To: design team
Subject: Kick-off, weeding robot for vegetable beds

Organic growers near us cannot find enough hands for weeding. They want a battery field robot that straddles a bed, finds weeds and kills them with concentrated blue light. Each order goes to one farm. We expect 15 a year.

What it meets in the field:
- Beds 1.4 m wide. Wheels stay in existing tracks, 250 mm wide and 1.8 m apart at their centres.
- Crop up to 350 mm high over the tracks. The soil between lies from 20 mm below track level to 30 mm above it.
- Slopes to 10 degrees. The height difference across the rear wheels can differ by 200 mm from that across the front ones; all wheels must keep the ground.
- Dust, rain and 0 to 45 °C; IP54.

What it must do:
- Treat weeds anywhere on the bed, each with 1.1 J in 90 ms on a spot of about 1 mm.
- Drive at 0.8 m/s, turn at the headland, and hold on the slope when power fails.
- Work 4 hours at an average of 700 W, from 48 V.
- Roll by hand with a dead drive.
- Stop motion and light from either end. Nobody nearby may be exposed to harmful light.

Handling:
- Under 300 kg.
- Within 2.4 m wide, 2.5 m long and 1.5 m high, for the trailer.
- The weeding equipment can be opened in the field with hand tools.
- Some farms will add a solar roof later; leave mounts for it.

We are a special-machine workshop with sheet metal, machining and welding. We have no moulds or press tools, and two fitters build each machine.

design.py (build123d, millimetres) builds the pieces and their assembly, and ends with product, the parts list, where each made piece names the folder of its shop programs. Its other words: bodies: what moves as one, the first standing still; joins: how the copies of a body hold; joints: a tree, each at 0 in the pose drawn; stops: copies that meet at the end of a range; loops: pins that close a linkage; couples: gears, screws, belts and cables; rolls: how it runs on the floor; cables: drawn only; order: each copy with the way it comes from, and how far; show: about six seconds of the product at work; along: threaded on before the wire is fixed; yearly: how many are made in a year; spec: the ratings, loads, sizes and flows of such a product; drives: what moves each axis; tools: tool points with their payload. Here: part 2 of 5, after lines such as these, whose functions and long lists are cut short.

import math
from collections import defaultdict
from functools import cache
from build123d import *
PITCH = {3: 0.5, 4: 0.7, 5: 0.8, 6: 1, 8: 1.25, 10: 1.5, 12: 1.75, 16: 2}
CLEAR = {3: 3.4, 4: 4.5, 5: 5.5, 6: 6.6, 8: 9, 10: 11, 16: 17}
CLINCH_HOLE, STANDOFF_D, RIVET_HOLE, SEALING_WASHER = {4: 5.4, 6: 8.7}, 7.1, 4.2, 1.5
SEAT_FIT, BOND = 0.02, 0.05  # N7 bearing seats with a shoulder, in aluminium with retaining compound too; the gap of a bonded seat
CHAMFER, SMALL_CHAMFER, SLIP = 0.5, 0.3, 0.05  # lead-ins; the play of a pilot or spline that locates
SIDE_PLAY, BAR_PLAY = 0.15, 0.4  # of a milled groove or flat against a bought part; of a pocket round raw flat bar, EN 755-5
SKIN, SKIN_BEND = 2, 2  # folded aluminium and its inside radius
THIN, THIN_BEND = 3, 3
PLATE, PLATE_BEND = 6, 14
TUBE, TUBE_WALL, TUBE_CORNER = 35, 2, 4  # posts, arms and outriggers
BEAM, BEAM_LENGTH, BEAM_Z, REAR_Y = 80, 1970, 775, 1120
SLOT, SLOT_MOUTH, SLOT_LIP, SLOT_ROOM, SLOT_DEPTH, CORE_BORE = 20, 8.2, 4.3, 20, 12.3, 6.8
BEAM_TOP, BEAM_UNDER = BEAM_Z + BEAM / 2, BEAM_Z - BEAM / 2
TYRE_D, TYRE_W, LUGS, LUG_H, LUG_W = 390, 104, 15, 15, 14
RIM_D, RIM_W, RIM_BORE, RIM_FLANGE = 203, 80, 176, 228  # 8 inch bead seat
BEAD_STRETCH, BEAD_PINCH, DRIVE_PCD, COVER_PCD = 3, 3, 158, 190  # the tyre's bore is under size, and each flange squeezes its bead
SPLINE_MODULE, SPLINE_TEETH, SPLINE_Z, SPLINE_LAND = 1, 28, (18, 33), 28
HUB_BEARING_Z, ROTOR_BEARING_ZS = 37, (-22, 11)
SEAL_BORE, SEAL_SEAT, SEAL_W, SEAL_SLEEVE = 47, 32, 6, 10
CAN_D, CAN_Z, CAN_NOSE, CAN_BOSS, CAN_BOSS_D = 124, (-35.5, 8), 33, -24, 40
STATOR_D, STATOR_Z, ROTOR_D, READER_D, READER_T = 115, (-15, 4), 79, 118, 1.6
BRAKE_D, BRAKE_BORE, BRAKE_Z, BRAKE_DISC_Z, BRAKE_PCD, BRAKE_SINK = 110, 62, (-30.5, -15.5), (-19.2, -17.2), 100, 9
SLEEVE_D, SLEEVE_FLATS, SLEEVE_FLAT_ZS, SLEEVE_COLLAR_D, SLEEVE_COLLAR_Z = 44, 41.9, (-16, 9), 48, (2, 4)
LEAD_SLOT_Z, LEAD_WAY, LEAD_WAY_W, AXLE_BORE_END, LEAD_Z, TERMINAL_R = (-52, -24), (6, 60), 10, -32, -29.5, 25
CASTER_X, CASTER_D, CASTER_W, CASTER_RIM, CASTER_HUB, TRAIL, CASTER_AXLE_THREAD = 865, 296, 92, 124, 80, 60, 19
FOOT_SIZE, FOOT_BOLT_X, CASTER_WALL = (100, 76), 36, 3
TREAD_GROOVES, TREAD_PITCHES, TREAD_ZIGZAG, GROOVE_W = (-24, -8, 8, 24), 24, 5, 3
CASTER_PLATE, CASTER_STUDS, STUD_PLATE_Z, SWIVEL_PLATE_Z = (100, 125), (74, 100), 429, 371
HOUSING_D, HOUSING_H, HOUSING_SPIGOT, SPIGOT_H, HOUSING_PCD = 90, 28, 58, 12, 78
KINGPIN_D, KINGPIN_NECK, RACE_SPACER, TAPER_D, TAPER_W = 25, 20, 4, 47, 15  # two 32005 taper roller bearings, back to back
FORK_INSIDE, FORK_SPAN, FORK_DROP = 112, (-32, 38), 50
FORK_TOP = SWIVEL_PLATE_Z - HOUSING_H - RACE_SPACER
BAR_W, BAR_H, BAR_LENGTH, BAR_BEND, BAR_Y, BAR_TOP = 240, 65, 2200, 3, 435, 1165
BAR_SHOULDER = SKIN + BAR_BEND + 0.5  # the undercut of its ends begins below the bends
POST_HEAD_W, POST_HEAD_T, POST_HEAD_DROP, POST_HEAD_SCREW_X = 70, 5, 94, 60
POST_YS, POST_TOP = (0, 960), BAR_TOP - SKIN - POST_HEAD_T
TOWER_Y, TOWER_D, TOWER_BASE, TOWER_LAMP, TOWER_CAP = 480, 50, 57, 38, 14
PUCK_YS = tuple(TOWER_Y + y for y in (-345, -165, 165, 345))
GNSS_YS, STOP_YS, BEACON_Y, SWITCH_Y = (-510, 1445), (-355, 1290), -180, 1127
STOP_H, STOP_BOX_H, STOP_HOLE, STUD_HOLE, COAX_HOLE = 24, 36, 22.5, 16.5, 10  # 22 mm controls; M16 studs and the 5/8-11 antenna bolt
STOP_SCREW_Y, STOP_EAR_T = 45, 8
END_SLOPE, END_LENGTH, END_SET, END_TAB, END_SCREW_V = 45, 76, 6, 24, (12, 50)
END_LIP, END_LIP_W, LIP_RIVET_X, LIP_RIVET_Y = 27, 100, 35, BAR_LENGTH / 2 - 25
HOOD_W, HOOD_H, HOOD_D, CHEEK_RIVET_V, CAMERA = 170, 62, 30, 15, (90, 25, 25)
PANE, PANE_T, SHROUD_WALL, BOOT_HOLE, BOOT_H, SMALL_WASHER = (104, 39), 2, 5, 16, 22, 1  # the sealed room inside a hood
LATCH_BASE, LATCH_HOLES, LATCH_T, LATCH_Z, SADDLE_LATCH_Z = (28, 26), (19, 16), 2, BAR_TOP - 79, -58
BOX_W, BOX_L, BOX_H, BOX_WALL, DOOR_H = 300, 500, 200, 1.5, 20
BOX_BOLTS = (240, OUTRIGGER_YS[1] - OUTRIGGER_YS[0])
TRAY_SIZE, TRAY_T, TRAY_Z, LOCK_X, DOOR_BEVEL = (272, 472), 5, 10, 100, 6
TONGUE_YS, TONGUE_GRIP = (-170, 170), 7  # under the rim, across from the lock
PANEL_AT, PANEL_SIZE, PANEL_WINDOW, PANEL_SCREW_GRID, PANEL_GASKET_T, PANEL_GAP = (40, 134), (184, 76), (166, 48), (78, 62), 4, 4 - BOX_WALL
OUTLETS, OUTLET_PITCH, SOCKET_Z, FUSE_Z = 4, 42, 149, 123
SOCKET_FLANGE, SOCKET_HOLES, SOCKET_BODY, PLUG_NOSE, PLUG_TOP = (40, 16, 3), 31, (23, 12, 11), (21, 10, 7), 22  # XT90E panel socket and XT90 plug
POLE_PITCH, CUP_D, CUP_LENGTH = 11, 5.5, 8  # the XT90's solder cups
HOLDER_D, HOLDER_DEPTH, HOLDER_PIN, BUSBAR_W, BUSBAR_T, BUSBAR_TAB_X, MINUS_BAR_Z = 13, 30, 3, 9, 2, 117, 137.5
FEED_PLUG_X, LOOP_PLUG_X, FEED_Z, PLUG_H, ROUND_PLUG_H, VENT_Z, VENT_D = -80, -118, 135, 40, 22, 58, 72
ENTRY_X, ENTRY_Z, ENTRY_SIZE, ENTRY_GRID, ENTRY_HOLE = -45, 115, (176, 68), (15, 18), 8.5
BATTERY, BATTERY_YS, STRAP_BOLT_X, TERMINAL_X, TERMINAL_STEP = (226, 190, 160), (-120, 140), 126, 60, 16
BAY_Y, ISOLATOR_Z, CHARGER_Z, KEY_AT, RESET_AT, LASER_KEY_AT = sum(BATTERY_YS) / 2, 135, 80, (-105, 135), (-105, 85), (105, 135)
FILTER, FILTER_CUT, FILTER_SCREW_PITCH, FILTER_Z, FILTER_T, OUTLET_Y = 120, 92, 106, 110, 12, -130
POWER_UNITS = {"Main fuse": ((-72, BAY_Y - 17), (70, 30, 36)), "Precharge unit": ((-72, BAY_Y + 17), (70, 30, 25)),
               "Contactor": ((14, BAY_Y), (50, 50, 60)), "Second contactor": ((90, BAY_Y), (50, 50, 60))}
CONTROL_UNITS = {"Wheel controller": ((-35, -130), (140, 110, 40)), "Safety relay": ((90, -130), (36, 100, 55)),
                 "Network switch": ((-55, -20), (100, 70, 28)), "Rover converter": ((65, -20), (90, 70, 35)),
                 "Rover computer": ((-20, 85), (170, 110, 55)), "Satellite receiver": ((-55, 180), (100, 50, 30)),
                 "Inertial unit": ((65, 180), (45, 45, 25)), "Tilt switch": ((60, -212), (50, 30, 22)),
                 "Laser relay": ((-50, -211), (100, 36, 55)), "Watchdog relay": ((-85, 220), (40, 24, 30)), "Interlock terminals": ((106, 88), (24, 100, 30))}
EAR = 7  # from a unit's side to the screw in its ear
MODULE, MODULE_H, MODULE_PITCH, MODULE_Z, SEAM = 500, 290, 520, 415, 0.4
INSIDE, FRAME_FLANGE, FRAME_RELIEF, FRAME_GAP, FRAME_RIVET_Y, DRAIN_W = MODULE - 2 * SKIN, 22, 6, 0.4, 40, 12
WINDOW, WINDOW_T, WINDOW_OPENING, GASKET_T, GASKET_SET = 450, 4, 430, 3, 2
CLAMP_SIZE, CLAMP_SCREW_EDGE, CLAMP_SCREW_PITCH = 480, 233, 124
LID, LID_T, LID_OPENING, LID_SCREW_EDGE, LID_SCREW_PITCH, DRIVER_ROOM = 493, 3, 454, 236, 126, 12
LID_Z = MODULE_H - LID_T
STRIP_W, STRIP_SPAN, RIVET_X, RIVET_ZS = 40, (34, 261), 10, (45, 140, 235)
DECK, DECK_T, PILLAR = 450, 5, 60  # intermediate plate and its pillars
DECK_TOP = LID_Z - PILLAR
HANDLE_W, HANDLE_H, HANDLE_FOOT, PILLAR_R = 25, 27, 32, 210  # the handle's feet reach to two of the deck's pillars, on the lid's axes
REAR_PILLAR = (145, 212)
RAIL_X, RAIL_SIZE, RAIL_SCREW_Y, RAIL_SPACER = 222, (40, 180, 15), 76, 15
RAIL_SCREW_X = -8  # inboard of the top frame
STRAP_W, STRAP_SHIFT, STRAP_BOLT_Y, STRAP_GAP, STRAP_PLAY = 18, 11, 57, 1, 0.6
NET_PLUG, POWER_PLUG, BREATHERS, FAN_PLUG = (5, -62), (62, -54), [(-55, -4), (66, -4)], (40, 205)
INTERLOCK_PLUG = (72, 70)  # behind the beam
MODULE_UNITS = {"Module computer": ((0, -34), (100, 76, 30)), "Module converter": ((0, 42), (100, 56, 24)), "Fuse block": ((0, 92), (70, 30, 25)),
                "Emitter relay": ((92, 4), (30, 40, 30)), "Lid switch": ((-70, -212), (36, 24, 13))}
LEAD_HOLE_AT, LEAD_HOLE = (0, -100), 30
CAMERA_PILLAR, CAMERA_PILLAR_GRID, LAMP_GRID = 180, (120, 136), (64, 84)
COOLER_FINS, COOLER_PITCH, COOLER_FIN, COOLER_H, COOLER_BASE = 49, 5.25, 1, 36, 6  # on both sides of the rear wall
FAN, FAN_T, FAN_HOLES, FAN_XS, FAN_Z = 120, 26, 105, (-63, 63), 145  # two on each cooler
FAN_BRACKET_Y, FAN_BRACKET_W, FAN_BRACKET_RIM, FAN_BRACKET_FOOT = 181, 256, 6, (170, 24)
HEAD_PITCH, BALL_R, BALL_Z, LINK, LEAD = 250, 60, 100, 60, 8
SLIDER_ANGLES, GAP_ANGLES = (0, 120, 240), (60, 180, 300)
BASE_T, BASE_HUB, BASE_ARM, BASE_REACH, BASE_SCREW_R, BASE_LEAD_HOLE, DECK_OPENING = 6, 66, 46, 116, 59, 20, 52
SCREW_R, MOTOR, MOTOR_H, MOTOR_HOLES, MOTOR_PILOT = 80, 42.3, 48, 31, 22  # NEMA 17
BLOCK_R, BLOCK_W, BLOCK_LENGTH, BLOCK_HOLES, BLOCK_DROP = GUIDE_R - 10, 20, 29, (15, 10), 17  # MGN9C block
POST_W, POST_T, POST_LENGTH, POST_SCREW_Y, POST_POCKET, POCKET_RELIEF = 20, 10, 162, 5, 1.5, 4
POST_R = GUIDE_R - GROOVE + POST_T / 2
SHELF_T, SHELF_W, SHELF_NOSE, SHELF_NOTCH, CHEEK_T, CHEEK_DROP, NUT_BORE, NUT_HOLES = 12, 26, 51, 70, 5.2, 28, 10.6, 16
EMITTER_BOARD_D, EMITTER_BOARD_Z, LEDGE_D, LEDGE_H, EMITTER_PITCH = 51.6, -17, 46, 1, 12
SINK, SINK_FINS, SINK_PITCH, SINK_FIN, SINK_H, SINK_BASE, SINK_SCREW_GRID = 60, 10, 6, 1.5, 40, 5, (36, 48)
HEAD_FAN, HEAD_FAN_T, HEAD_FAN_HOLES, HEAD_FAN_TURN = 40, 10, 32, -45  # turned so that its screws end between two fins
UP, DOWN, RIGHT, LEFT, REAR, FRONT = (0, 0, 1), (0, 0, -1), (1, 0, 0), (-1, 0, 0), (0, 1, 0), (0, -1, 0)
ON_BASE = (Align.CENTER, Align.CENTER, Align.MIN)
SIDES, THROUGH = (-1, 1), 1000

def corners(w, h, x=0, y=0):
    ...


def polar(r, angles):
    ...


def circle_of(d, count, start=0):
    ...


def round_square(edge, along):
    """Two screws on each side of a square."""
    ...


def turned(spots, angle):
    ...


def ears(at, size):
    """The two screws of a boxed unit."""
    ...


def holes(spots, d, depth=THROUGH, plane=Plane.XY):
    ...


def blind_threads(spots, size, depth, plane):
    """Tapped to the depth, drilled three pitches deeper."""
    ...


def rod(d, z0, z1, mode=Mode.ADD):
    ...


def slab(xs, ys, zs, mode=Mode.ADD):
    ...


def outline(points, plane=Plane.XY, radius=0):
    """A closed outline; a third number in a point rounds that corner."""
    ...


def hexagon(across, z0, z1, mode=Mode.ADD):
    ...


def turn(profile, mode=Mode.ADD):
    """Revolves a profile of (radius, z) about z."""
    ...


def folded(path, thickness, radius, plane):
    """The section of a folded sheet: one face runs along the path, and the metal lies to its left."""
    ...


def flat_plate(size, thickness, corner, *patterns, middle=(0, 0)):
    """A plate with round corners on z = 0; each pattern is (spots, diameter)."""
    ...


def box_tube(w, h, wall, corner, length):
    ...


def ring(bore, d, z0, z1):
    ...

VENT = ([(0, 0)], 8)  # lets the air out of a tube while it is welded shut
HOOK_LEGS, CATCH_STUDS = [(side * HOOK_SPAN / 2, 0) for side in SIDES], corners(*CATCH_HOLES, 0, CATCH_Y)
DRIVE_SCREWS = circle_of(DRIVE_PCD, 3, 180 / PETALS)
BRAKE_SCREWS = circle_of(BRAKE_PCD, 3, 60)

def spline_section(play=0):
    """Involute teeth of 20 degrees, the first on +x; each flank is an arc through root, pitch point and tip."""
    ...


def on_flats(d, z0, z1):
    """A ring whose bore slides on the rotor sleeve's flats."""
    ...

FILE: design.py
def make_drive_tyre():
    """Drawn with its beads free; squeezed between the flanges, on the knurled shell, they hold about 380 N m."""
    bead, crown, half, top = (RIM_D - BEAD_STRETCH) / 2, TYRE_D / 2 - LUG_H, TYRE_W / 2, TYRE_D / 2
    with BuildPart() as lug:
        turn([(crown - 22, -half), (top, -half), (top, half, 10), (crown - 22, half)])
        slant = LUG_W / math.sqrt(2)
        extrude(outline([(-26, slant - 8), (slant - 26, -8), (half - 8 + slant, half + 10), (half - 8 - slant, half + 10)], Plane.YZ), TYRE_D, dir=RIGHT, mode=Mode.INTERSECT)
    wall = [(bead, RIM_W / 2 + BEAD_PINCH, 0), (RIM_FLANGE / 2 + 1, RIM_W / 2 + BEAD_PINCH, 0), (RIM_FLANGE / 2 + 24, half - 2, 30), (crown, half - 2, 18)]
    with BuildPart() as tyre:
        turn(wall + [(r, -z, corner) for r, z, corner in wall[::-1]])
        with PolarLocations(0, LUGS, 5):
            add(lug.part)
        with PolarLocations(0, LUGS, 5 + 180 / LUGS):
            add(lug.part.mirror(Plane.XY))
    return tyre.part


def bearing_ring(number, outer):
    bore, d, width = {6004: (20, 42, 12), 6205: (25, 52, 15), 6805: (25, 37, 7), 32005: (KINGPIN_D, TAPER_D, TAPER_W)}[number]
    race = bore + 0.32 * (d - bore)
    return ring(race + 0.5, d, 0, width) if outer else ring(bore, race, 0, width)


def make_lip_seal():
    rim = SEAL_BORE / 2 + 0.04
    with BuildPart() as seal:
        turn([(rim, 0), (rim, SEAL_W), (SEAL_SEAT / 2 + 1, SEAL_W), (SEAL_SEAT / 2, 2), (SEAL_SEAT / 2, 1),
              (SEAL_SEAT / 2 + 2, 1), (SEAL_SEAT / 2 + 3, SEAL_W - 2), (SEAL_BORE / 2 - 2, SEAL_W - 2), (SEAL_BORE / 2 - 2, 0)])
    return seal.part


def make_wheel_stator():
    return ring(ROTOR_D + 1, STATOR_D, *STATOR_Z)


def make_wheel_rotor():
    return ring(SLEEVE_D + BOND, ROTOR_D, STATOR_Z[0] + 2, SLEEVE_COLLAR_Z[0])


def make_brake_field():
    """Coil, armature and counter-plate are one unit, whose gap is set by its maker; the disc lies between the last two."""
    low, high = BRAKE_DISC_Z
    with BuildPart() as field:
        add(ring(BRAKE_BORE, BRAKE_D, *BRAKE_Z))
        rod(ROTOR_D + 6, low - 0.1, high + 0.1, Mode.SUBTRACT)
        slab((TERMINAL_R, BRAKE_BORE / 2 + 2), (-4.5, 4.5), (CAN_Z[0], CAN_BOSS))
        slab((BRAKE_D / 2 - 4, BRAKE_D), (-LEAD_WAY_W / 2, LEAD_WAY_W / 2), (BRAKE_Z[0], BRAKE_Z[0] + 4), Mode.SUBTRACT)
        holes(BRAKE_SCREWS, 4, 7, Plane.XY.offset(BRAKE_Z[0]))
    return field.part


def make_brake_disc():
    return on_flats(ROTOR_D + 4, *BRAKE_DISC_Z)


def make_encoder_reader():
    """It lies on the far side of the motor from the brake's coil."""
    return ring(SLEEVE_COLLAR_D + 2, READER_D, CAN_Z[1] - READER_T, CAN_Z[1])


def make_encoder_ring():
    return ring(SLEEVE_D + BOND, ROTOR_D - 1, SLEEVE_COLLAR_Z[1], SLEEVE_COLLAR_Z[1] + READER_T)


def make_reducer_input():
    return on_flats(56, SLEEVE_FLAT_ZS[1] + 0.2, SPLINE_Z[0])


def make_reducer_carrier():
    back, nose, face, r = SLEEVE_FLAT_ZS[1] + 1.5, SPLINE_Z[0] + 1, HUB_BEARING_Z - 1, 70
    with BuildPart() as carrier:
        turn([(0, nose), (28.25, nose), (28.25, back), (r, back), (r, face), (SEAL_SEAT / 2 + 1, face), (SEAL_SEAT / 2 + 1, SPLINE_Z[1] - 0.5), (0, SPLINE_Z[1] - 0.5)])
        extrude(spline_section(SLIP / 2), RIM_W, dir=UP, mode=Mode.SUBTRACT)
    return carrier.part


def make_reducer_ring():
    """The housing is the output; it runs on the reducer's own bearings, clear of the hub's shell."""
    shield, r, bore = SLEEVE_FLAT_ZS[1], RIM_BORE / 2 - 1, 70.2
    with BuildPart() as part:
        turn([(28.5, shield), (r, shield), (r, HUB_BEARING_Z), (bore, HUB_BEARING_Z), (bore, shield + 1), (28.5, shield + 1)])
        holes(DRIVE_SCREWS, 8, 18, Plane.XY.offset(HUB_BEARING_Z))
    return part.part


# ======== Caster

CASTER_STUD_SPOTS = corners(*CASTER_STUDS)
HOUSING_SCREWS = circle_of(HOUSING_PCD, 4)
CASTER_AXLE_AT = (TRAIL, CASTER_D / 2 - FORK_TOP)
KINGPIN_SHANK, SPANNER_HOLES = SPIGOT_H + HOUSING_H + RACE_SPACER + PLATE - 0.5, circle_of(16, 2)


def make_caster_post():
    return box_tube(TUBE, TUBE, CASTER_WALL, 2 * CASTER_WALL, BEAM_UNDER - STUD_PLATE_Z - 2 * PLATE)


def make_stud_plate():
    return flat_plate(CASTER_PLATE, PLATE, 8, (CASTER_STUD_SPOTS, CLEAR[10]), VENT)


def make_swivel_plate():
    return flat_plate(CASTER_PLATE, PLATE, 8, (CASTER_STUD_SPOTS, 10), (HOUSING_SCREWS, CLEAR[6]), ([(0, 0)], HOUSING_SPIGOT + 0.3))


def make_swivel_housing():
    """Its spigot stands in the swivel plate; the seal follows the lower bearing into its bore."""
    r, spigot, seat, shoulder = HOUSING_D / 2, HOUSING_SPIGOT / 2, (TAPER_D - SEAT_FIT) / 2, TAPER_D / 2 - 2.5
    low, high = SEAL_W + TAPER_W - HOUSING_H, SPIGOT_H - TAPER_W
    with BuildPart() as housing:
        turn([(seat + 0.5, SPIGOT_H), (spigot - 0.5, SPIGOT_H), (spigot, SPIGOT_H - 0.5), (spigot, 0), (r, 0), (r, 1 - HOUSING_H), (r - 1, -HOUSING_H), (seat + 0.5, -HOUSING_H),
              (seat, 0.5 - HOUSING_H), (seat, low), (shoulder, low), (shoulder, high), (seat, high), (seat, SPIGOT_H - 0.5)])
        blind_threads(HOUSING_SCREWS, 6, 13, Plane.XY)
    return housing.part


def make_swivel_cap():
    """It is stretched over the housing's spigot, down to the swivel plate"""
    r, high = HOUSING_SPIGOT / 2 - 0.3, SPIGOT_H - PLATE + 6
    with BuildPart() as cap:
        turn([(r, 0), (r + 1.5, 0), (r + 1.5, high + 1.5, 4), (0, high + 1.5), (0, high), (r, high, 2.5)])
    return cap.part


def make_kingpin():
    r, neck, step, tip = KINGPIN_D / 2 - 0.005, KINGPIN_NECK / 2, PLATE - KINGPIN_SHANK, -KINGPIN_SHANK - 25
    with BuildPart() as pin:
        turn([(0, 5), (15, 5), (16, 4), (16, 0), (r, 0), (r, step + 0.5), (r - 0.5, step), (neck, step), (neck, 0.5 - KINGPIN_SHANK),
              (neck - 0.5, -KINGPIN_SHANK), (8, -KINGPIN_SHANK), (8, tip + 1.5), (6.5, tip), (0, tip)])
        holes(SPANNER_HOLES, 4, 5, Plane.XY.offset(5))
    return pin.part


def make_race_spacer():
    return ring(KINGPIN_D + 0.1, 32, 0, RACE_SPACER)


def make_fork_crown():
    side, (front, rear) = FORK_INSIDE / 2, FORK_SPAN
    with BuildPart() as crown:
        extrude(folded([(side, -FORK_DROP), (side, 0), (-side, 0), (-side, -FORK_DROP)], PLATE, PLATE_BEND, Plane.XZ.offset(-front)), rear - front, dir=REAR)
        holes([(0, 0)], KINGPIN_NECK + 0.3)
    return crown.part


def make_fork_leg():
    """Drawn with x to the rear and y up, from the top of the crown on the kingpin's axis."""
    (front, rear), (x, y), top = FORK_SPAN, CASTER_AXLE_AT, -PLATE - PLATE_BEND - 5
    with BuildPart() as leg:
        extrude(outline([(front + 6, top, 6), (x - 12, y - 18, 14), (x + 22, y - 18, 14), (rear - 4, top, 6)]), PLATE, dir=UP)
        holes([CASTER_AXLE_AT], CLEAR[10])
    return leg.part


def make_caster_axle():
    r, end = 9.995, FORK_INSIDE / 2 - 0.1
    with BuildPart() as axle:
        turn([(0, end), (r - 0.5, end), (r, end - 0.5), (r, 0.5 - end), (r - 0.5, -end), (0, -end)])
        for side in SIDES:
            blind_threads([(0, 0)], 10, CASTER_AXLE_THREAD, Plane.XY.offset(side * end))
    return axle.part


def make_caster_spacer():
    return ring(20.2, 26, CASTER_HUB / 2, FORK_INSIDE / 2 - 0.3)


def make_caster_rim():
    half, r, seat = CASTER_HUB / 2, CASTER_RIM / 2, 21 - 2 * SEAT_FIT
    side = [(19, half - 12), (seat, half - 12), (seat, half), (27, half), (32, half - 14),
            (r - 16, half - 14), (r - 12, half - 2), (r, half - 2), (r, half - 6), (r - 10, half - 6)]
    with BuildPart() as rim:
        turn(side + [(r, -z) for r, z in side[::-1]])
    return rim.part


def zigzag_groove(floor, top, z):
    """A groove round z that swings from side to side once in each pitch of the tread."""
    count = 2 * TREAD_PITCHES
    sections = []
    for k in range(count + 1):
        middle = z + math.copysign(TREAD_ZIGZAG / 2, z) * (-1) ** k
        sections.append(Rot(0, 0, 360 * k / count) * Wire.make_polygon([(r, 0, middle + way * GROOVE_W / 2) for r, way in ((floor, -1), (top, -1), (top, 1), (floor, 1))]))
    return [Solid.make_loft(sections[k:k + TREAD_PITCHES + 1], ruled=True) for k in (0, TREAD_PITCHES)]


def make_caster_tyre():
    half, r, rim, bead = CASTER_W / 2, CASTER_D / 2, CASTER_RIM / 2, CASTER_HUB / 2 - 6
    side = [(rim - 10, bead), (rim + 1, bead), (rim + 22, half, 30), (r - 12, half, 26)]
    with BuildPart() as tyre:
        turn([*side, (r, 12, 60), (r, -12, 60), *[(p[0], -p[1], *p[2:]) for p in side[::-1]]])
        for z in TREAD_GROOVES:
            add(zigzag_groove(r - 4 - z * z / 120, r + 2, z), mode=Mode.SUBTRACT)
        with PolarLocations(r - 5, TREAD_PITCHES), Locations(*[(0, 0, way * (half - 8)) for way in SIDES]):
            Box(14, GROOVE_W, 14, mode=Mode.SUBTRACT)
    return tyre.part


# ======== Sensor bar; its origin is the middle of its top

SLANT = math.sin(math.radians(END_SLOPE))
END_PLANE = Plane((0, BAR_H - SKIN - SKIN_BEND - 2 - BAR_LENGTH / 2 + END_SET / SLANT, 2 - BAR_H), RIGHT, (0, -SLANT, -SLANT))
END_RIVETS = [(v, -END_TAB + 9) for v in END_SCREW_V]
HOOD_V = END_LENGTH - HOOD_H / 2
HOOD_SCREWS = [(side * 70, HOOD_V) for side in SIDES]
CAMERA_SCREWS = [(side * 22.5, HOOD_V) for side in SIDES]
GNSS_LEAD_YS = (GNSS_YS[0] + 85, GNSS_YS[1] - 85)
STUD_YS = (*PUCK_YS, TOWER_Y, BEACON_Y, SWITCH_Y)
STOP_SCREWS = [(0, side * STOP_SCREW_Y) for side in SIDES]
STOP_SCREW_YS = [y + v for y in STOP_YS for _, v in STOP_SCREWS]
CHEEK_RIVETS = [(side * CHEEK_RIVET_V, HOOD_D / 2) for side in SIDES]
LIP_RIVETS = [(side * LIP_RIVET_X, -LIP_RIVET_Y) for side in SIDES]
PANE_Z = HOOD_D - SKIN - PANE_T


def make_sensor_bar():
    side, end, shoulder = BAR_W / 2, BAR_LENGTH / 2, -BAR_SHOULDER
    on_top = lambda ys, x=0: [(x, y - BAR_Y) for y in ys]
    rivets = [END_PLANE.from_local_coords((0, *spot)) for spot in END_RIVETS]
    with BuildPart() as bar:
        extrude(folded([(side, -BAR_H), (side, 0), (-side, 0), (-side, -BAR_H)], SKIN, BAR_BEND, Plane.XZ), end, both=True)
        for way in SIDES:
            extrude(outline([(way * end, shoulder), (way * end, -BAR_H), (way * (end - BAR_H - shoulder), -BAR_H)], Plane.YZ), BAR_W, both=True, mode=Mode.SUBTRACT)
            holes([(way * spot.Y, spot.Z) for spot in rivets], RIVET_HOLE, plane=Plane.YZ)
            holes([(x, way * y) for x, y in LIP_RIVETS], RIVET_HOLE)
            holes(on_top(POST_YS, way * POST_HEAD_SCREW_X), CLEAR[5])
        holes([(y - BAR_Y + u, LATCH_Z - BAR_TOP + v) for y in POST_YS for u, v in CATCH_STUDS], 4, plane=Plane.YZ)
        holes(on_top(STOP_YS), STOP_HOLE)
        holes(on_top(STOP_SCREW_YS), CLEAR[4])
        holes(on_top(STUD_YS + GNSS_YS), STUD_HOLE)
        holes(on_top(GNSS_LEAD_YS), COAX_HOLE)
    return bar.part


def make_bar_end():
    """Its outer face is z = 0; y runs up the slope, to a lip that lies under the bar's top."""
    side, bend, top = BAR_W / 2 - SKIN, SKIN + SKIN_BEND + 1, (BAR_H - 2 - SKIN) / SLANT
    with BuildPart() as end:
        extrude(folded([(side, -END_TAB), (side, 0), (-side, 0), (-side, -END_TAB)], SKIN, SKIN_BEND, Plane.XZ), END_LENGTH, dir=REAR)
        extrude(outline([(END_LENGTH, -bend), (END_LENGTH, -END_TAB), (END_LENGTH - END_TAB + bend, -END_TAB)], Plane.YZ), BAR_W, both=True, mode=Mode.SUBTRACT)
        extrude(folded([(top - END_LIP * SLANT, -END_LIP * SLANT), (top, 0), (HOOD_V, 0)], SKIN, SKIN_BEND, Plane.YZ), END_LIP_W / 2, both=True)
        holes(LIP_RIVETS, RIVET_HOLE, 3 * SKIN, END_PLANE.location.inverse())
        holes(END_RIVETS, RIVET_HOLE, plane=Plane.YZ)
        holes(HOOD_SCREWS, CLINCH_HOLE[4])
        holes(CAMERA_SCREWS, CLEAR[3])
        holes([(0, HOOD_V)], BOOT_HOLE)
    return end.part


def tray(w, h, depth):
    """Adds a sheet on z = 0 whose four edges are folded up, with open corners."""
    for plane, across, along in ((Plane.XZ, w, h), (Plane.YZ, h, w)):
        extrude(folded([(-across / 2, depth), (-across / 2, 0), (across / 2, 0), (across / 2, depth)], SKIN, SKIN_BEND, plane), along / 2 - FRAME_RELIEF, both=True)


def make_camera_hood():
    with BuildPart() as hood:
        tray(HOOD_W, HOOD_H, HOOD_D)
        with BuildSketch():
            SlotOverall(CAMERA[0] + 1, CAMERA[1] + 1)
        extrude(amount=SKIN, mode=Mode.SUBTRACT)
        holes([(x, 0) for x, _ in HOOD_SCREWS], CLEAR[4])
        holes(CHEEK_RIVETS, RIVET_HOLE, plane=Plane.YZ)
    return hood.part


def make_hood_cheek():
    """It closes the hood's open corners on one side."""
    return flat_plate((HOOD_H, HOOD_D - 1), SKIN, 3, (CHEEK_RIVETS, RIVET_HOLE), middle=(0, HOOD_D / 2))


def make_camera_pane():
    return flat_plate(PANE, PANE_T, SHROUD_WALL)


def camera_collar(high):
    with BuildPart() as collar:
        with BuildSketch():
            RectangleRounded(*PANE, SHROUD_WALL)
            RectangleRounded(*[side - 2 * SHROUD_WALL for side in PANE], 3, mode=Mode.SUBTRACT)
        extrude(amount=high)
    return collar.part


def make_camera_shroud():
    """It walls the camera in between the pane and the bar's end; the hood's spacers set its gasket's squeeze to a third"""
    return camera_collar(PANE_Z - GASKET_SET)


def make_camera_gasket():
    return camera_collar(GASKET_T)


def make_camera_boot():
    """It is squeezed by a fifth of its wall in the hole of the bar's end, covers the camera's plug and grips its 4 mm lead"""
    r, nose = BOOT_HOLE / 2 + 0.35, 2
    with BuildPart() as boot:
        turn([(r - 1.5, 0), (r, 0), (r, SKIN), (r + 3, SKIN), (r + 3, SKIN + 1.5), (r, SKIN + 1.5), (r, BOOT_H - 6), (nose + 1.5, BOOT_H), (nose, BOOT_H),
              (nose, BOOT_H - 3), (r - 1.5, BOOT_H - 7)])
    return boot.part


def make_stereo_camera():
    with BuildPart() as camera:
        with BuildSketch():
            SlotOverall(*CAMERA[:2])
        extrude(amount=CAMERA[2])
        holes([(-32, 0), (0, 0), (18, 0), (32, 0)], 9, 1, Plane.XY.offset(CAMERA[2]))
        holes([(x, 0) for x, _ in CAMERA_SCREWS], 3, 6)
    return camera.part


def make_satellite_antenna():
    with BuildPart() as antenna:
        with BuildSketch(Plane.XZ):
            with BuildLine():
                Polyline((0, 62), (0, 0), (33, 0), (42, 22), (70, 26), (75, 29), (75, 31), (73.5, 31), (73.5, 34), (75, 34), (75, 36))
                TangentArc((0, 62), (75, 36), tangent=(1, 0))
            make_face()
        revolve(axis=Axis.Z)
        with Locations((0, 50, 14)):
            Cylinder(7, 28, rotation=(90, 0, 0))
        holes([(0, 0)], 16, 20)
    return antenna.part


def make_antenna_bolt():
    with BuildPart() as bolt:
        rod(16, -18, 0)
        hexagon(24, 0, 10)
    return bolt.part


def panel_unit(d, top, high, edge, stud=16):
    """A round unit that stands on z = 0, on a hollow threaded stud."""
    with BuildPart() as unit:
        turn([(0, high), (top / 2, high, edge), (d / 2, 0), (stud / 2, 0), (stud / 2, -12), (0, -12)])
    return unit.part


def stepped_unit(foot, foot_high, d, top, high, edge):
    """A panel unit with a rim round its foot."""
    with BuildPart() as unit:
        add(panel_unit(d, top, high, edge))
        turn([(0, 0), (foot / 2, 0), (foot / 2, foot_high, 1.5), (0, foot_high)])
    return unit.part


def panel_nut(d):
    with BuildPart() as part:
        hexagon(d + 6, 0, 5)
        holes([(0, 0)], d)
    return part.part


def make_stop_knob():
    with BuildPart() as knob:
        turn([(0, 0), (12, 0), (12, 5), (20, 8), (20, 18, 5), (0, 21)])
    return knob.part


def make_stop_box():
    """It holds a stop button's contacts, and screws onto the button's thread under the bar, where two screws lock it; its neck lies on z = 0."""
    with BuildPart() as box:
        slab((-25, 25), (-35, 35), (0, STOP_BOX_H))
        fillet(box.edges().filter_by(Axis.Z), 5)
        slab((-EAR, EAR), (-STOP_SCREW_Y - EAR, STOP_SCREW_Y + EAR), (0, STOP_EAR_T))
        holes(STOP_SCREWS, 4)
        rod(22, 0, 6, Mode.SUBTRACT)
        rod(4.2, 0, STOP_BOX_H, Mode.SUBTRACT)
        slab((-22, 22), (-32, 32), (6, STOP_BOX_H - 3), Mode.SUBTRACT)
    return box.part


def tower_segment(high):
    with BuildPart() as segment:
        rod(TOWER_D, 0, high)
        chamfer(segment.edges().filter_by(GeomType.CIRCLE), 1)
    return segment.part


# ======== Enclosures; a box's origin is the middle of its underside, and +x is its lock's side on the right one

BOX_RIM, BOX_TOP = 12, BOX_H - DOOR_H
BOX_FRONT, BOX_REAR, BOX_LEFT = Plane.XZ.offset(BOX_L / 2), Plane((0, BOX_L / 2, 0), LEFT, REAR), Plane((-BOX_W / 2, 0, 0), FRONT, LEFT)
TRAY_SCREWS = corners(2 * STRAP_BOLT_X, 400)
KEEPER_SCREWS = [(BOX_W / 2 - 19, side * 12) for side in SIDES]
ENTRY_HOLES = [(ENTRY_X + (i - 4) * ENTRY_GRID[0], ENTRY_Z + (j - 1) * ENTRY_GRID[1]) for j in range(3) for i in range(9)]
ENTRY_SCREWS = corners(ENTRY_SIZE[0] - 16, ENTRY_SIZE[1] - 24, ENTRY_X, ENTRY_Z)
PANEL_FACE = BOX_FRONT.offset(PANEL_GAP + THIN)
PANEL_SCREWS = [(PANEL_AT[0] + k * PANEL_SCREW_GRID[0], PANEL_AT[1] + side * PANEL_SCREW_GRID[1] / 2) for k in (-1, 0, 1) for side in SIDES]
OUTLET_XS = [PANEL_AT[0] + (k - (OUTLETS - 1) / 2) * OUTLET_PITCH for k in range(OUTLETS)]
SOCKETS, FUSES = [[(x, z) for x in OUTLET_XS] for z in (SOCKET_Z, FUSE_Z)]
PLUS_CUPS, MINUS_CUPS = [[(x + side * POLE_PITCH / 2, SOCKET_Z) for x in OUTLET_XS] for side in SIDES]
SOCKET_EARS = [(side * SOCKET_HOLES / 2, 0) for side in SIDES]
SOCKET_SCREWS = [(x + u, SOCKET_Z) for x in OUTLET_XS for u, _ in SOCKET_EARS]
STRAP_BOLTS = [(side * STRAP_BOLT_X, y) for y in BATTERY_YS for side in SIDES]
STRAP_BAND, STRAP_SEAT, STRAP_PAD = 30, BATTERY[2] - 1.5, 3
LOCK_SHOULDER = DOOR_H + SEALING_WASHER - PLATE
POWER_VENTS, CONTROL_VENTS = [(-90, VENT_Z), (95, VENT_Z)], [(105, VENT_Z)]
FILTERS = {"Filter fan": (BOX_REAR, (0, FILTER_Z)), "Outlet filter": (BOX_LEFT, (-OUTLET_Y, FILTER_Z))}
FILTER_SCREWS = corners(FILTER_SCREW_PITCH, FILTER_SCREW_PITCH)
# What stands on a stud in a box's wall: the wall, the place on it, and the thread
POWER_FITTINGS = {"Feed plug": (BOX_FRONT, (FEED_PLUG_X, FEED_Z), 16), "Loop plug": (BOX_FRONT, (LOOP_PLUG_X, FEED_Z), 12),
                  "Battery isolator": (BOX_LEFT, (-BAY_Y, ISOLATOR_Z), 22), "Charger socket": (BOX_LEFT, (-BAY_Y, CHARGER_Z), 22)}
CONTROL_FITTINGS = {"Key switch": (BOX_REAR, KEY_AT, 22), "Reset button": (BOX_REAR, RESET_AT, 22), "Laser key": (BOX_REAR, LASER_KEY_AT, 22)}
# Tapped bosses behind a box's walls: the wall, their places, thread and pitch
POWER_BOSSES = [(BOX_FRONT, POWER_VENTS, 40, 1.5)]
CONTROL_BOSSES = [(BOX_FRONT, CONTROL_VENTS, 40, 1.5), (BOX_FRONT, ENTRY_SCREWS, 5, PITCH[5]),
                  *[(wall, [(u + x, v + y) for x, y in FILTER_SCREWS], 5, PITCH[5]) for wall, (u, v) in FILTERS.values()]]


def enclosure(hand, bosses, fittings, windows):
    """The bought steel box, with the holes that are cut in its walls; hand is 1 with the lock at +x."""
    with BuildPart() as box:
        Box(BOX_W, BOX_L, BOX_TOP, align=ON_BASE)
        fillet(box.edges().filter_by(Axis.Z), 3)
        slab((BOX_WALL - BOX_W / 2, BOX_W / 2 - BOX_WALL), (BOX_WALL - BOX_L / 2, BOX_L / 2 - BOX_WALL), (BOX_WALL, BOX_TOP - BOX_WALL), Mode.SUBTRACT)
        slab((BOX_RIM - BOX_W / 2, BOX_W / 2 - BOX_RIM), (BOX_RIM - BOX_L / 2, BOX_L / 2 - BOX_RIM), (BOX_TOP / 2, BOX_H), Mode.SUBTRACT)
        with Locations(*TRAY_SCREWS):
            Cylinder(6, TRAY_Z, align=ON_BASE)
        with Locations(*[(hand * (x + 6.5), y, BOX_TOP - 3.5) for x, y in KEEPER_SCREWS]):
            Box(23, 10, 7)
        for wall, spots, d, _ in bosses:
            with Locations(wall), Locations(*spots):
                Cylinder(min(d, d / 2 + 4), 6, align=(Align.CENTER, Align.CENTER, Align.MAX))
            holes(spots, d, 8, wall)
        for wall, at, d in fittings.values():
            holes([at], d + 0.5, 2 * BOX_WALL, wall)
        for wall, at, size in windows:
            with Locations(wall), Locations(at):
                Box(*size, 4 * BOX_WALL, mode=Mode.SUBTRACT)
        holes(TRAY_SCREWS, 6, TRAY_Z - 2, Plane.XY.offset(TRAY_Z))
        holes([(hand * x, y) for x, y in KEEPER_SCREWS], 4, 8, Plane.XY.offset(BOX_TOP))
        holes(corners(*BOX_BOLTS), CLEAR[8], 2 * BOX_WALL)
    return box.part


def make_power_enclosure():
    with BuildPart() as box:
        add(enclosure(-1, POWER_BOSSES, POWER_FITTINGS, [(BOX_FRONT, PANEL_AT, PANEL_WINDOW)]))
        holes(PANEL_SCREWS, STANDOFF_D, 2 * BOX_WALL, BOX_FRONT)
    return box.part


def make_control_enclosure():
    """The filter fan's 16 m3/h and the walls shed its 85 W at 10 K over the outside air."""
    entry = (BOX_FRONT, (ENTRY_X, ENTRY_Z), (ENTRY_SIZE[0] - 40, ENTRY_SIZE[1] - 16))
    return enclosure(1, CONTROL_BOSSES, CONTROL_FITTINGS, [entry, *[(wall, at, (FILTER_CUT, FILTER_CUT)) for wall, at in FILTERS.values()]])


def door_rim(inset, z):
    with BuildSketch(Plane.XY.offset(z)) as rim:
        RectangleRounded(BOX_W - 2 * inset, BOX_L - 2 * inset, 2)
        Rectangle(BOX_W - 2 * BOX_RIM + 2, BOX_L - 2 * BOX_RIM + 2, mode=Mode.SUBTRACT)
    return rim.sketch

def make_enclosure_door():
    rim, under = BOX_RIM - BOX_W / 2, BOX_TOP - BOX_WALL
    with BuildPart() as door:
        slab((-BOX_W / 2, BOX_W / 2), (-BOX_L / 2, BOX_L / 2), (BOX_TOP + 3, BOX_H))
        chamfer(door.edges().group_by(Axis.Z)[-1].filter_by(Axis.Y), DOOR_BEVEL)
        slab((BOX_RIM - 1 - BOX_W / 2, BOX_W / 2 - BOX_RIM + 1), (BOX_RIM - 1 - BOX_L / 2, BOX_L / 2 - BOX_RIM + 1), (BOX_TOP, BOX_H - BOX_WALL), Mode.SUBTRACT)
        for y in TONGUE_YS:
            tongue = [(rim + 3.5, BOX_H - 1), (rim + 3.5, under - 3), (rim - TONGUE_GRIP, under - 3), (rim - TONGUE_GRIP, under - 1.5), (rim - TONGUE_GRIP + 3, under),
                      (rim + 0.5, under), (rim + 0.5, BOX_H - 1)]
            extrude(outline(tongue, Plane.XZ.offset(-y)), 15, both=True)
        holes([(LOCK_X, 0)], CLEAR[8])
    return door.part


def make_door_gasket():
    with BuildPart() as gasket:
        extrude(door_rim(3, BOX_TOP + 3), -4.2)
    return gasket.part


def make_lock_keeper():
    reach = BOX_W / 2 - BOX_RIM - LOCK_X
    return flat_plate((reach + 10, 40), PLATE, 4, (KEEPER_SCREWS, CLEAR[4]), ([(LOCK_X, 0)], 6), middle=(LOCK_X + (reach - 10) / 2, 0))


def make_door_lock():
    """Its shoulder seats on the keeper, and so sets the gasket's squeeze."""
    with BuildPart() as lock:
        turn([(0, 5), (12, 5), (15, 0), (4, 0), (4, -LOCK_SHOULDER), (3, -LOCK_SHOULDER), (3, -LOCK_SHOULDER - PLATE), (0, -LOCK_SHOULDER - PLATE)])
        slab((-1.5, 1.5), (-8, 8), (2, 5), Mode.SUBTRACT)
    return lock.part


def make_filter_vent():
    with BuildPart() as vent:
        turn([(0, 14), (VENT_D / 2 - 4, 12, 4), (VENT_D / 2, 0), (20, 0), (20, -8), (16, -8), (16, 8), (0, 8)])
    return vent.part


def make_cable_entry():
    with BuildPart() as entry:
        add(flat_plate(ENTRY_SIZE, 6, 16, (ENTRY_SCREWS, CLEAR[5]), (ENTRY_HOLES, ENTRY_HOLE), middle=(ENTRY_X, ENTRY_Z)))
    return entry.part


def make_socket_plate():
    """It carries the four outlets, each over its fuse; its outer face is z = 0."""
    with BuildPart() as plate:
        add(Pos(0, 0, -THIN) * flat_plate(PANEL_SIZE, THIN, 6, (PANEL_SCREWS, CLEAR[4]), (SOCKET_SCREWS, 3), (FUSES, STUD_HOLE), middle=PANEL_AT))
        with BuildSketch(), Locations(*SOCKETS):
            RectangleRounded(SOCKET_BODY[0] + 0.4, SOCKET_BODY[1] + 0.4, 2)
        extrude(amount=-THIN, mode=Mode.SUBTRACT)
    return plate.part


def make_panel_gasket():
    """The plate seats on the standoffs in the box's wall, which set its squeeze"""
    with BuildPart() as gasket:
        add(flat_plate(PANEL_SIZE, PANEL_GASKET_T, 6, (PANEL_SCREWS, STANDOFF_D + 0.4), middle=PANEL_AT))
        with BuildSketch(), Locations(PANEL_AT):
            RectangleRounded(*PANEL_WINDOW, 2)
        extrude(amount=PANEL_GASKET_T, mode=Mode.SUBTRACT)
    return gasket.part


def plug_section(grow=0):
    """The XT90's outline; the two bevels on its minus side key it."""
    w, h, bevel = PLUG_NOSE[0] / 2 + grow, PLUG_NOSE[1] / 2 + grow, 3
    return outline([(-w, -h), (w - bevel, -h), (w, bevel - h), (w, h - bevel), (w - bevel, h), (-w, h)])


def make_panel_socket():
    """Its flange lies on z = 0."""
    (*flange, high), (*body, depth) = SOCKET_FLANGE, SOCKET_BODY
    with BuildPart() as socket:
        add(flat_plate(flange, high, 5, (SOCKET_EARS, CLEAR[3])))
        with BuildSketch():
            RectangleRounded(*body, 2)
        extrude(amount=-depth)
        extrude(plug_section(), PLUG_NOSE[2], both=True, mode=Mode.SUBTRACT)
        holes([(side * POLE_PITCH / 2, 0) for side in SIDES], CUP_D - SEAT_FIT)
    return socket.part


def make_outlet_plug():
    """Its nose grips in the socket, and its boot covers the two solder joints."""
    with BuildPart() as plug:
        extrude(plug_section(0.02), PLUG_NOSE[2], both=True)
        extrude(Pos(0, 0, SOCKET_FLANGE[2]) * plug_section(1), PLUG_TOP - SOCKET_FLANGE[2], dir=UP)
        chamfer(plug.edges().group_by(Axis.Z)[-1], 1)
    return plug.part


def make_fuse_holder():
    """Its sealed cap unscrews from outside; the supply comes in at its end pin and leaves at its side"""
    with BuildPart() as holder:
        add(stepped_unit(22, 3, 18, 17, 14, 2))
        rod(HOLDER_D, -HOLDER_DEPTH, 0)
        holes([(0, 0)], HOLDER_PIN - SEAT_FIT, 2 * HOLDER_PIN, Plane.XY.offset(-HOLDER_DEPTH))
    return holder.part


def make_plus_bar():
    """It joins the holders' end pins: 18 mm2 of copper for the 75 A of their fuses"""
    start, end = OUTLET_XS[0] - BUSBAR_W / 2, BUSBAR_TAB_X + BUSBAR_W / 2
    return flat_plate((end - start, BUSBAR_W), BUSBAR_T, 2, (FUSES, HOLDER_PIN + 0.2), middle=((start + end) / 2, FUSE_Z))


def make_minus_bar():
    """A comb whose teeth reach up to the sockets' minus cups"""
    start, end = MINUS_CUPS[0][0] - BUSBAR_W, BUSBAR_TAB_X + BUSBAR_W / 2
    with BuildPart() as bar:
        with BuildSketch():
            with Locations(((start + end) / 2, MINUS_BAR_Z)):
                RectangleRounded(end - start, BUSBAR_W, 2)
            with Locations(*[(x, (z + MINUS_BAR_Z + 1) / 2) for x, z in MINUS_CUPS]):
                SlotCenterToCenter(SOCKET_Z - MINUS_BAR_Z - 1, BUSBAR_W + 1, rotation=90)
        extrude(amount=BUSBAR_T)
        holes(MINUS_CUPS, CUP_D + 0.2)
    return bar.part


def louvred_filter(depth):
    """Its flange stands on z = 0, and its body reaches that far into the box."""
    with BuildPart() as unit:
        add(flat_plate((FILTER, FILTER), 6, 6, (FILTER_SCREWS, CLEAR[5])))
        slab((0.5 - FILTER_CUT / 2, FILTER_CUT / 2 - 0.5), (0.5 - FILTER_CUT / 2, FILTER_CUT / 2 - 0.5), (-depth, FILTER_T))
        with GridLocations(0, 12, 1, 7):
            Box(FILTER_CUT - 10, 7, THROUGH, mode=Mode.SUBTRACT)
    return unit.part


def unit_screws(units):
    return [spot for at, size in units.values() for spot in ears(at, size)]


def mounting_plate(hand, units, *patterns):
    """It is notched to pass the lock's lugs."""
    with BuildPart() as plate:
        add(flat_plate(TRAY_SIZE, TRAY_T, 8, (TRAY_SCREWS, CLEAR[6]), (unit_screws(units), 4), *patterns))
        with BuildSketch(), Locations((hand * TRAY_SIZE[0] / 2, 0)):
            RectangleRounded(24, 40, 4)
        extrude(amount=TRAY_T, mode=Mode.SUBTRACT)
    return plate.part


def make_power_tray():
    return mounting_plate(-1, POWER_UNITS, (STRAP_BOLTS, CLINCH_HOLE[6]))


def make_control_tray():
    return mounting_plate(1, CONTROL_UNITS)


def make_battery():
    """Its poles lie in a step at its front edge, and its two grips in its top, so that it lifts out under the sensor bar."""
    w, d, h = BATTERY
    with BuildPart() as pack:
        Box(w, d, h, align=ON_BASE)
        fillet(pack.edges().filter_by(Axis.Z) + pack.edges().group_by(Axis.Z)[-1], 5)
        slab((-w, w), (-d, 35 - d / 2), (h - TERMINAL_STEP, h), Mode.SUBTRACT)
        with Locations(*[(side * TERMINAL_X, 25 - d / 2, h - TERMINAL_STEP) for side in SIDES]):
            Box(20, 20, 12, align=ON_BASE)
        slab((-w, w), (-STRAP_BAND / 2 - 0.3, STRAP_BAND / 2 + 0.3), (STRAP_SEAT - STRAP_PAD + 1, h), Mode.SUBTRACT)
        for side in SIDES:
            slab((-45, 45), (side * 22, side * 54), (h - 30, h), Mode.SUBTRACT)
            slab((-45, 45), (side * 44, side * 54), (h - 8, h))
    return pack.part


def make_battery_pad():
    with BuildPart() as pad:
        slab((10 - BATTERY[0] / 2, BATTERY[0] / 2 - 10), (-STRAP_BAND / 2, STRAP_BAND / 2), (STRAP_SEAT - STRAP_PAD, STRAP_SEAT))
    return pad.part


def make_battery_strap():
    side, foot = BATTERY[0] / 2 + 0.8, STRAP_BOLT_X + 8
    with BuildPart() as strap:
        extrude(folded([(-foot, 0), (-side, 0), (-side, STRAP_SEAT), (side, STRAP_SEAT), (side, 0), (foot, 0)], SKIN, SKIN_BEND, Plane.XZ), STRAP_BAND / 2, both=True)
        holes([(s * STRAP_BOLT_X, 0) for s in SIDES], CLEAR[6])
    return strap.part


# ======== Module; its origin is the middle of its underside

WALL_RIVETS = [(RIVET_X, z) for z in RIVET_ZS]
STRIP_RIVETS = [(side * x, z) for x, z in WALL_RIVETS for side in SIDES]
RAIL_SCREWS = [(RAIL_SCREW_X, side * RAIL_SCREW_Y) for side in SIDES]
LID_HANGERS = corners(2 * (RAIL_X + RAIL_SCREW_X), 2 * RAIL_SCREW_Y)
# At the sides the lid's screws stand beyond the ends of the hanger rails, so that a straight driver reaches all 16 on the robot.
LID_SCREWS = (corners(LID_SCREW_PITCH, 2 * LID_SCREW_EDGE) + corners(2 * LID_SCREW_EDGE, RAIL_SIZE[1] + 2 * DRIVER_ROOM)
              + round_square(LID_SCREW_EDGE, 1.5 * LID_SCREW_PITCH))
HANDLE_HALF, HANDLE_PILLARS = PILLAR_R / math.sqrt(2), [(0, -PILLAR_R), (PILLAR_R, 0)]
OTHER_PILLARS = [(-PILLAR_R, 0)] + [(side * REAR_PILLAR[0], REAR_PILLAR[1]) for side in SIDES]
PILLARS = HANDLE_PILLARS + OTHER_PILLARS
HEAD_PLACES = [Pos(x, y, 0) * Rot(0, 0, math.degrees(math.atan2(y, x))) for x, y in corners(HEAD_PITCH, HEAD_PITCH)]
WINDOW_Z = SKIN + GASKET_SET
BOTTOM_FRAME_Z = WINDOW_Z + WINDOW_T + GASKET_SET
CLAMP_SCREWS = round_square(CLAMP_SCREW_EDGE, CLAMP_SCREW_PITCH / 2) + round_square(CLAMP_SCREW_EDGE, 1.5 * CLAMP_SCREW_PITCH)
TOP_FRAME_Z = LID_Z - GASKET_SET
FRAME_RIVETS = [(side * FRAME_RIVET_Y, FRAME_FLANGE / 2 + 2) for side in SIDES]
DECK_UNDER = DECK_TOP - DECK_T
CAMERA_PLATE_Z = DECK_UNDER - CAMERA_PILLAR - THIN
CAMERA_PILLARS, LAMPS = corners(*CAMERA_PILLAR_GRID), corners(*LAMP_GRID)
FAN_SCREWS = [spot for x in FAN_XS for spot in corners(FAN_HOLES, FAN_HOLES, x, FAN_Z)]
BRACKET_SCREWS = [(x, FAN_BRACKET_Y + 15) for x in FAN_XS]
COOLER_W = (COOLER_FINS - 1) * COOLER_PITCH + COOLER_FIN
COOLER_LANES = sorted({x for x, _ in FAN_SCREWS})


def make_module_wall():
    """One half of the box; the seams lie in the middle of the front and the back. The notch under the beam drains the gutter round the lid."""
    half = MODULE / 2
    with BuildPart() as wall:
        extrude(folded([(SEAM / 2, -half), (half, -half), (half, half), (SEAM / 2, half)], SKIN, SKIN_BEND, Plane.XY), MODULE_H, dir=UP)
        holes(WALL_RIVETS, RIVET_HOLE, plane=Plane.XZ)
        holes([(y, TOP_FRAME_Z - z) for y, z in FRAME_RIVETS], RIVET_HOLE, plane=Plane.YZ)
        slab((half - SKIN, half), (-DRAIN_W / 2, DRAIN_W / 2), (TOP_FRAME_Z, MODULE_H), Mode.SUBTRACT)
    return wall.part


def make_seam_strip():
    return flat_plate((STRIP_W, STRIP_SPAN[1] - STRIP_SPAN[0]), SKIN, 3, (STRIP_RIVETS, RIVET_HOLE), middle=(0, sum(STRIP_SPAN) / 2))


def module_frame(opening, standoffs):
    """The walls close on its sides; at the front and the back it leaves a gap for the adhesive."""
    with BuildPart() as frame:
        tray(INSIDE, INSIDE - 2 * FRAME_GAP, FRAME_FLANGE)
        with BuildSketch():
            RectangleRounded(opening, opening, 10)
        extrude(amount=SKIN, mode=Mode.SUBTRACT)
        holes(standoffs, STANDOFF_D)
    return frame.part


def make_bottom_frame():
    return module_frame(WINDOW_OPENING, CLAMP_SCREWS)


def make_top_frame():
    with BuildPart() as frame:
        add(module_frame(LID_OPENING, LID_SCREWS))
        holes(FRAME_RIVETS, RIVET_HOLE, plane=Plane.YZ)
    return frame.part


def finned_section(count, pitch, fin, high, base):
    """A heat sink's profile; its flat side lies on y = 0."""
    with BuildSketch() as section:
        Rectangle((count - 1) * pitch + fin, base, align=(Align.CENTER, Align.MIN))
        with GridLocations(pitch, 0, count, 1):
            Rectangle(fin, high, align=(Align.CENTER, Align.MIN))
    return section.sketch


def cooler_section():
    """One fin is milled away along each row of screws."""
    with BuildSketch() as section:
        add(finned_section(COOLER_FINS, COOLER_PITCH, COOLER_FIN, COOLER_H, COOLER_BASE))
        with Locations(*[(x, COOLER_BASE) for x in COOLER_LANES]):
            Rectangle(COOLER_PITCH, COOLER_H, align=(Align.CENTER, Align.MIN), mode=Mode.SUBTRACT)
    return section.sketch


def cooler(*patterns):
    with BuildPart() as part:
        extrude(Pos(0, 0, STRIP_SPAN[0]) * cooler_section(), STRIP_SPAN[1] - STRIP_SPAN[0])
        for spots, d in patterns:
            holes(spots, d, plane=Plane.XZ)
    return part.part


def make_inner_cooler():
    """It backs the rear seam, in place of a strip

    Each cooler has 0.66 m2 under two fans and passes 18 W/K; the pair passes 9, and the stirred skin 7 more.
    The box takes 105 W from its electrics, 50 W from the sun on its lid, and 114 W from twelve steppers at their full current (48 W in usual work).
    At 45 C outside, these 269 W bring its air to 62 C and the diode mounts to 68 C, under the lasers' cut-off at 70 C.
    """
    return cooler((STRIP_RIVETS, 4))


def make_outer_cooler():
    return cooler((STRIP_RIVETS, CLEAR[4]), (FAN_SCREWS, 4))


def make_fan_bracket():
    """It hangs the inner fans from the deck, so that no lead joins deck and box"""
    (foot, reach), half = FAN_BRACKET_FOOT, FAN / 2 + FAN_BRACKET_RIM
    path = [(FAN_BRACKET_Y + reach, DECK_UNDER), (FAN_BRACKET_Y, DECK_UNDER), (FAN_BRACKET_Y, FAN_Z - half)]
    with BuildPart() as bracket:
        extrude(folded(path, SKIN, SKIN_BEND, Plane.YZ), foot / 2, both=True)
        slab((-FAN_BRACKET_W / 2, FAN_BRACKET_W / 2), (FAN_BRACKET_Y, FAN_BRACKET_Y + SKIN), (FAN_Z - half, FAN_Z + half))
        holes([(x, FAN_Z) for x in FAN_XS], FAN - 4, plane=Plane.XZ)
        holes(FAN_SCREWS, CLINCH_HOLE[4], plane=Plane.XZ)
        holes(BRACKET_SCREWS, CLINCH_HOLE[4])
    return bracket.part


def make_camera_plate():
    """It hangs from the deck that carries the heads, so camera and heads keep their calibration when the box comes off"""
    size = [span + 14 for span in CAMERA_PILLAR_GRID]
    return flat_plate(size, THIN, 7, (CAMERA_PILLARS, CLEAR[5]), ([(x, 0) for x, _ in CAMERA_SCREWS], CLEAR[3]), ([(0, 0), *LAMPS], 12.2))


def flat_frame(size, opening, thickness, *patterns):
    with BuildPart() as frame:
        with BuildSketch():
            RectangleRounded(size, size, 6)
            RectangleRounded(opening, opening, 10, mode=Mode.SUBTRACT)
        extrude(amount=thickness)
        for spots, d in patterns:
            holes(spots, d)
    return frame.part


def make_window():
    with BuildPart() as glass:
        Box(WINDOW, WINDOW, WINDOW_T, align=ON_BASE)
    return glass.part


def make_window_gasket():
    return flat_frame(WINDOW, WINDOW_OPENING, GASKET_T)


def make_window_clamp():
    """It holds the pane up against the bottom frame, and comes off downward with the pane on it while the module hangs on the robot"""
    return flat_frame(CLAMP_SIZE, WINDOW_OPENING, SKIN, (CLAMP_SCREWS, CLEAR[4]))


def make_lid_gasket():
    return flat_frame(INSIDE - 2 * FRAME_RELIEF, LID_OPENING, GASKET_T, (LID_SCREWS, STANDOFF_D + 0.4))


def make_module_lid():
    return flat_plate((LID, LID), LID_T, 2, (LID_SCREWS, CLEAR[4]), (PILLARS, CLEAR[5]), (LID_HANGERS, CLINCH_HOLE[6]),
                      ([NET_PLUG, FAN_PLUG, INTERLOCK_PLUG, *BREATHERS], 12.2), ([POWER_PLUG], STUD_HOLE))


def deck_threads():
    """The M4 holes that carry the heads and the units."""
    return [tuple((place * Pos(*spot)).position)[:2] for place in HEAD_PLACES for spot in BASE_SCREWS] + unit_screws(MODULE_UNITS)


def make_intermediate_plate():
    """The inner cooler stands in its notch, and blows its air up among the motors."""
    with BuildPart() as deck:
        add(flat_plate((DECK, DECK), DECK_T, 12, (PILLARS + CAMERA_PILLARS, CLEAR[5]), (BRACKET_SCREWS, CLEAR[4]), (deck_threads(), 4), ([LEAD_HOLE_AT], LEAD_HOLE)))
        for place in HEAD_PLACES:
            extrude(place * three_arms(DECK_OPENING, BASE_ARM - 6, BASE_REACH - 2, 5, 6), DECK_T, mode=Mode.SUBTRACT)
        with BuildSketch(), Locations((0, INSIDE / 2)):
            RectangleRounded(COOLER_W + 8, 2 * COOLER_H + 8, 4)
        extrude(amount=DECK_T, mode=Mode.SUBTRACT)
    return deck.part


def hexagon_pillar(length):
    with BuildPart() as pillar:
        hexagon(10, 0, length)
        for z in (0, length):
            holes([(0, 0)], 5, 14, Plane.XY.offset(z))
    return pillar.part


def make_lid_handle():
    """A flat strap along x that stands clear of the lid on its two folded ends; lid and deck are lifted by it."""
    riser, end, top = HANDLE_HALF - HANDLE_FOOT - THIN, HANDLE_HALF + HANDLE_W / 2, HANDLE_H - THIN
    with BuildPart() as handle:
        extrude(folded([(-end, 0), (-riser, 0), (-riser, top), (riser, top), (riser, 0), (end, 0)], THIN, THIN_BEND, Plane.XZ), HANDLE_W / 2, both=True)
        tips = handle.edges().filter_by(Axis.Z).group_by(Axis.X)
        fillet(tips[0] + tips[-1], 10)
        holes([(side * HANDLE_HALF, 0) for side in SIDES], CLEAR[5])
    return handle.part


def make_hanger_rail():
    w, length, t = RAIL_SIZE
    with BuildPart() as rail:
        slab((-w / 2, w / 2), (-length / 2, length / 2), (-t, 0))
        holes(RAIL_SCREWS, CLEAR[6])
        holes(corners(2 * STRAP_SHIFT, 2 * STRAP_BOLT_Y), 6)  # for a strap, on the outer modules
        holes([(0, side * SLOT) for side in SIDES], CLEAR[8])  # into the beam's slots, on the middle one
    return rail.part


def make_hanger_strap():
    """It clamps a rail under the beam, where the rows of the crop ask for it."""
    side, foot = BEAM / 2 + STRAP_PLAY, STRAP_BOLT_Y + 9
    path = [(-foot, STRAP_GAP), (-side, STRAP_GAP), (-side, BEAM), (side, BEAM), (side, STRAP_GAP), (foot, STRAP_GAP)]
    with BuildPart() as strap:
        extrude(folded(path, THIN, THIN_BEND, Plane.YZ), STRAP_W / 2, both=True)
        holes([(0, s * STRAP_BOLT_Y) for s in SIDES], CLEAR[6])
    return strap.part


def make_power_plug():
    """An angled plug in its panel socket; the leads leave toward -x."""
    with BuildPart() as plug:
        rod(22, 0, 8)
        rod(16, -12, 22)
        with Locations((-14, 0, 15)):
            Cylinder(7.5, 36, rotation=(0, 90, 0))
    return plug.part


def make_round_plug():
    """A straight M12 plug in its panel socket."""
    return panel_unit(18, 14, ROUND_PLUG_H, 3, 12)


def make_lid_magnet():
    """Its back lies on y = 0."""
    (_, _), (w, _, h) = MODULE_UNITS["Lid switch"]
    with BuildPart() as magnet:
        slab((-w / 2, w / 2), (0, 14), (0, h))
    return magnet.part


def axial_fan(size, thickness, pitch, guard=()):
    """Its blades are left out; guard lists the diameters of the rings on top."""
    with BuildPart() as fan:
        add(flat_plate((size, size), thickness, size / 10, (corners(pitch, pitch), CLEAR[4]), ([(0, 0)], size - 3)))
        rod(0.4 * size, 1, thickness)
        with Locations((0, 0, thickness - 1)), PolarLocations(size / 3, 4):
            Box(size / 3 - 1, 3, 2)
        for d in guard:
            add(ring(d - 2, d + 2, thickness - 2, thickness))
    return fan.part


# ======== Aiming head; x points out along a slider

MOTOR_SCREWS = corners(MOTOR_HOLES, MOTOR_HOLES, SCREW_R)
POST_SCREWS = [(POST_R, side * POST_SCREW_Y) for side in SIDES]
BLOCK_SCREWS = corners(*BLOCK_HOLES, 0, -BLOCK_DROP)
NUT_SCREWS = [(SCREW_R, side * NUT_HOLES / 2) for side in SIDES]
BASE_SCREWS = polar(BASE_SCREW_R, GAP_ANGLES)
POCKET_SIZE = (POST_T + BAR_PLAY, POST_W + BAR_PLAY)
SINK_SCREWS, HEAD_FAN_SCREWS = corners(*SINK_SCREW_GRID), turned(corners(HEAD_FAN_HOLES, HEAD_FAN_HOLES)[::3], HEAD_FAN_TURN)
EMITTERS = [(i * EMITTER_PITCH, j * EMITTER_PITCH) for i in (-1, 0, 1) for j in (-1, 0, 1) if i or j]


def three_arms(hub, width, reach, tip, root):
    """A round hub with an arm along each slider."""
    with BuildSketch() as sketch:
        Circle(hub)
        with PolarLocations(reach / 2, 3):
            RectangleRounded(reach, width, tip)
        fillet([v for v in sketch.vertices() if abs(math.hypot(v.X, v.Y) - hub) < 0.01 and v.Y != 0], root)
    return sketch.sketch
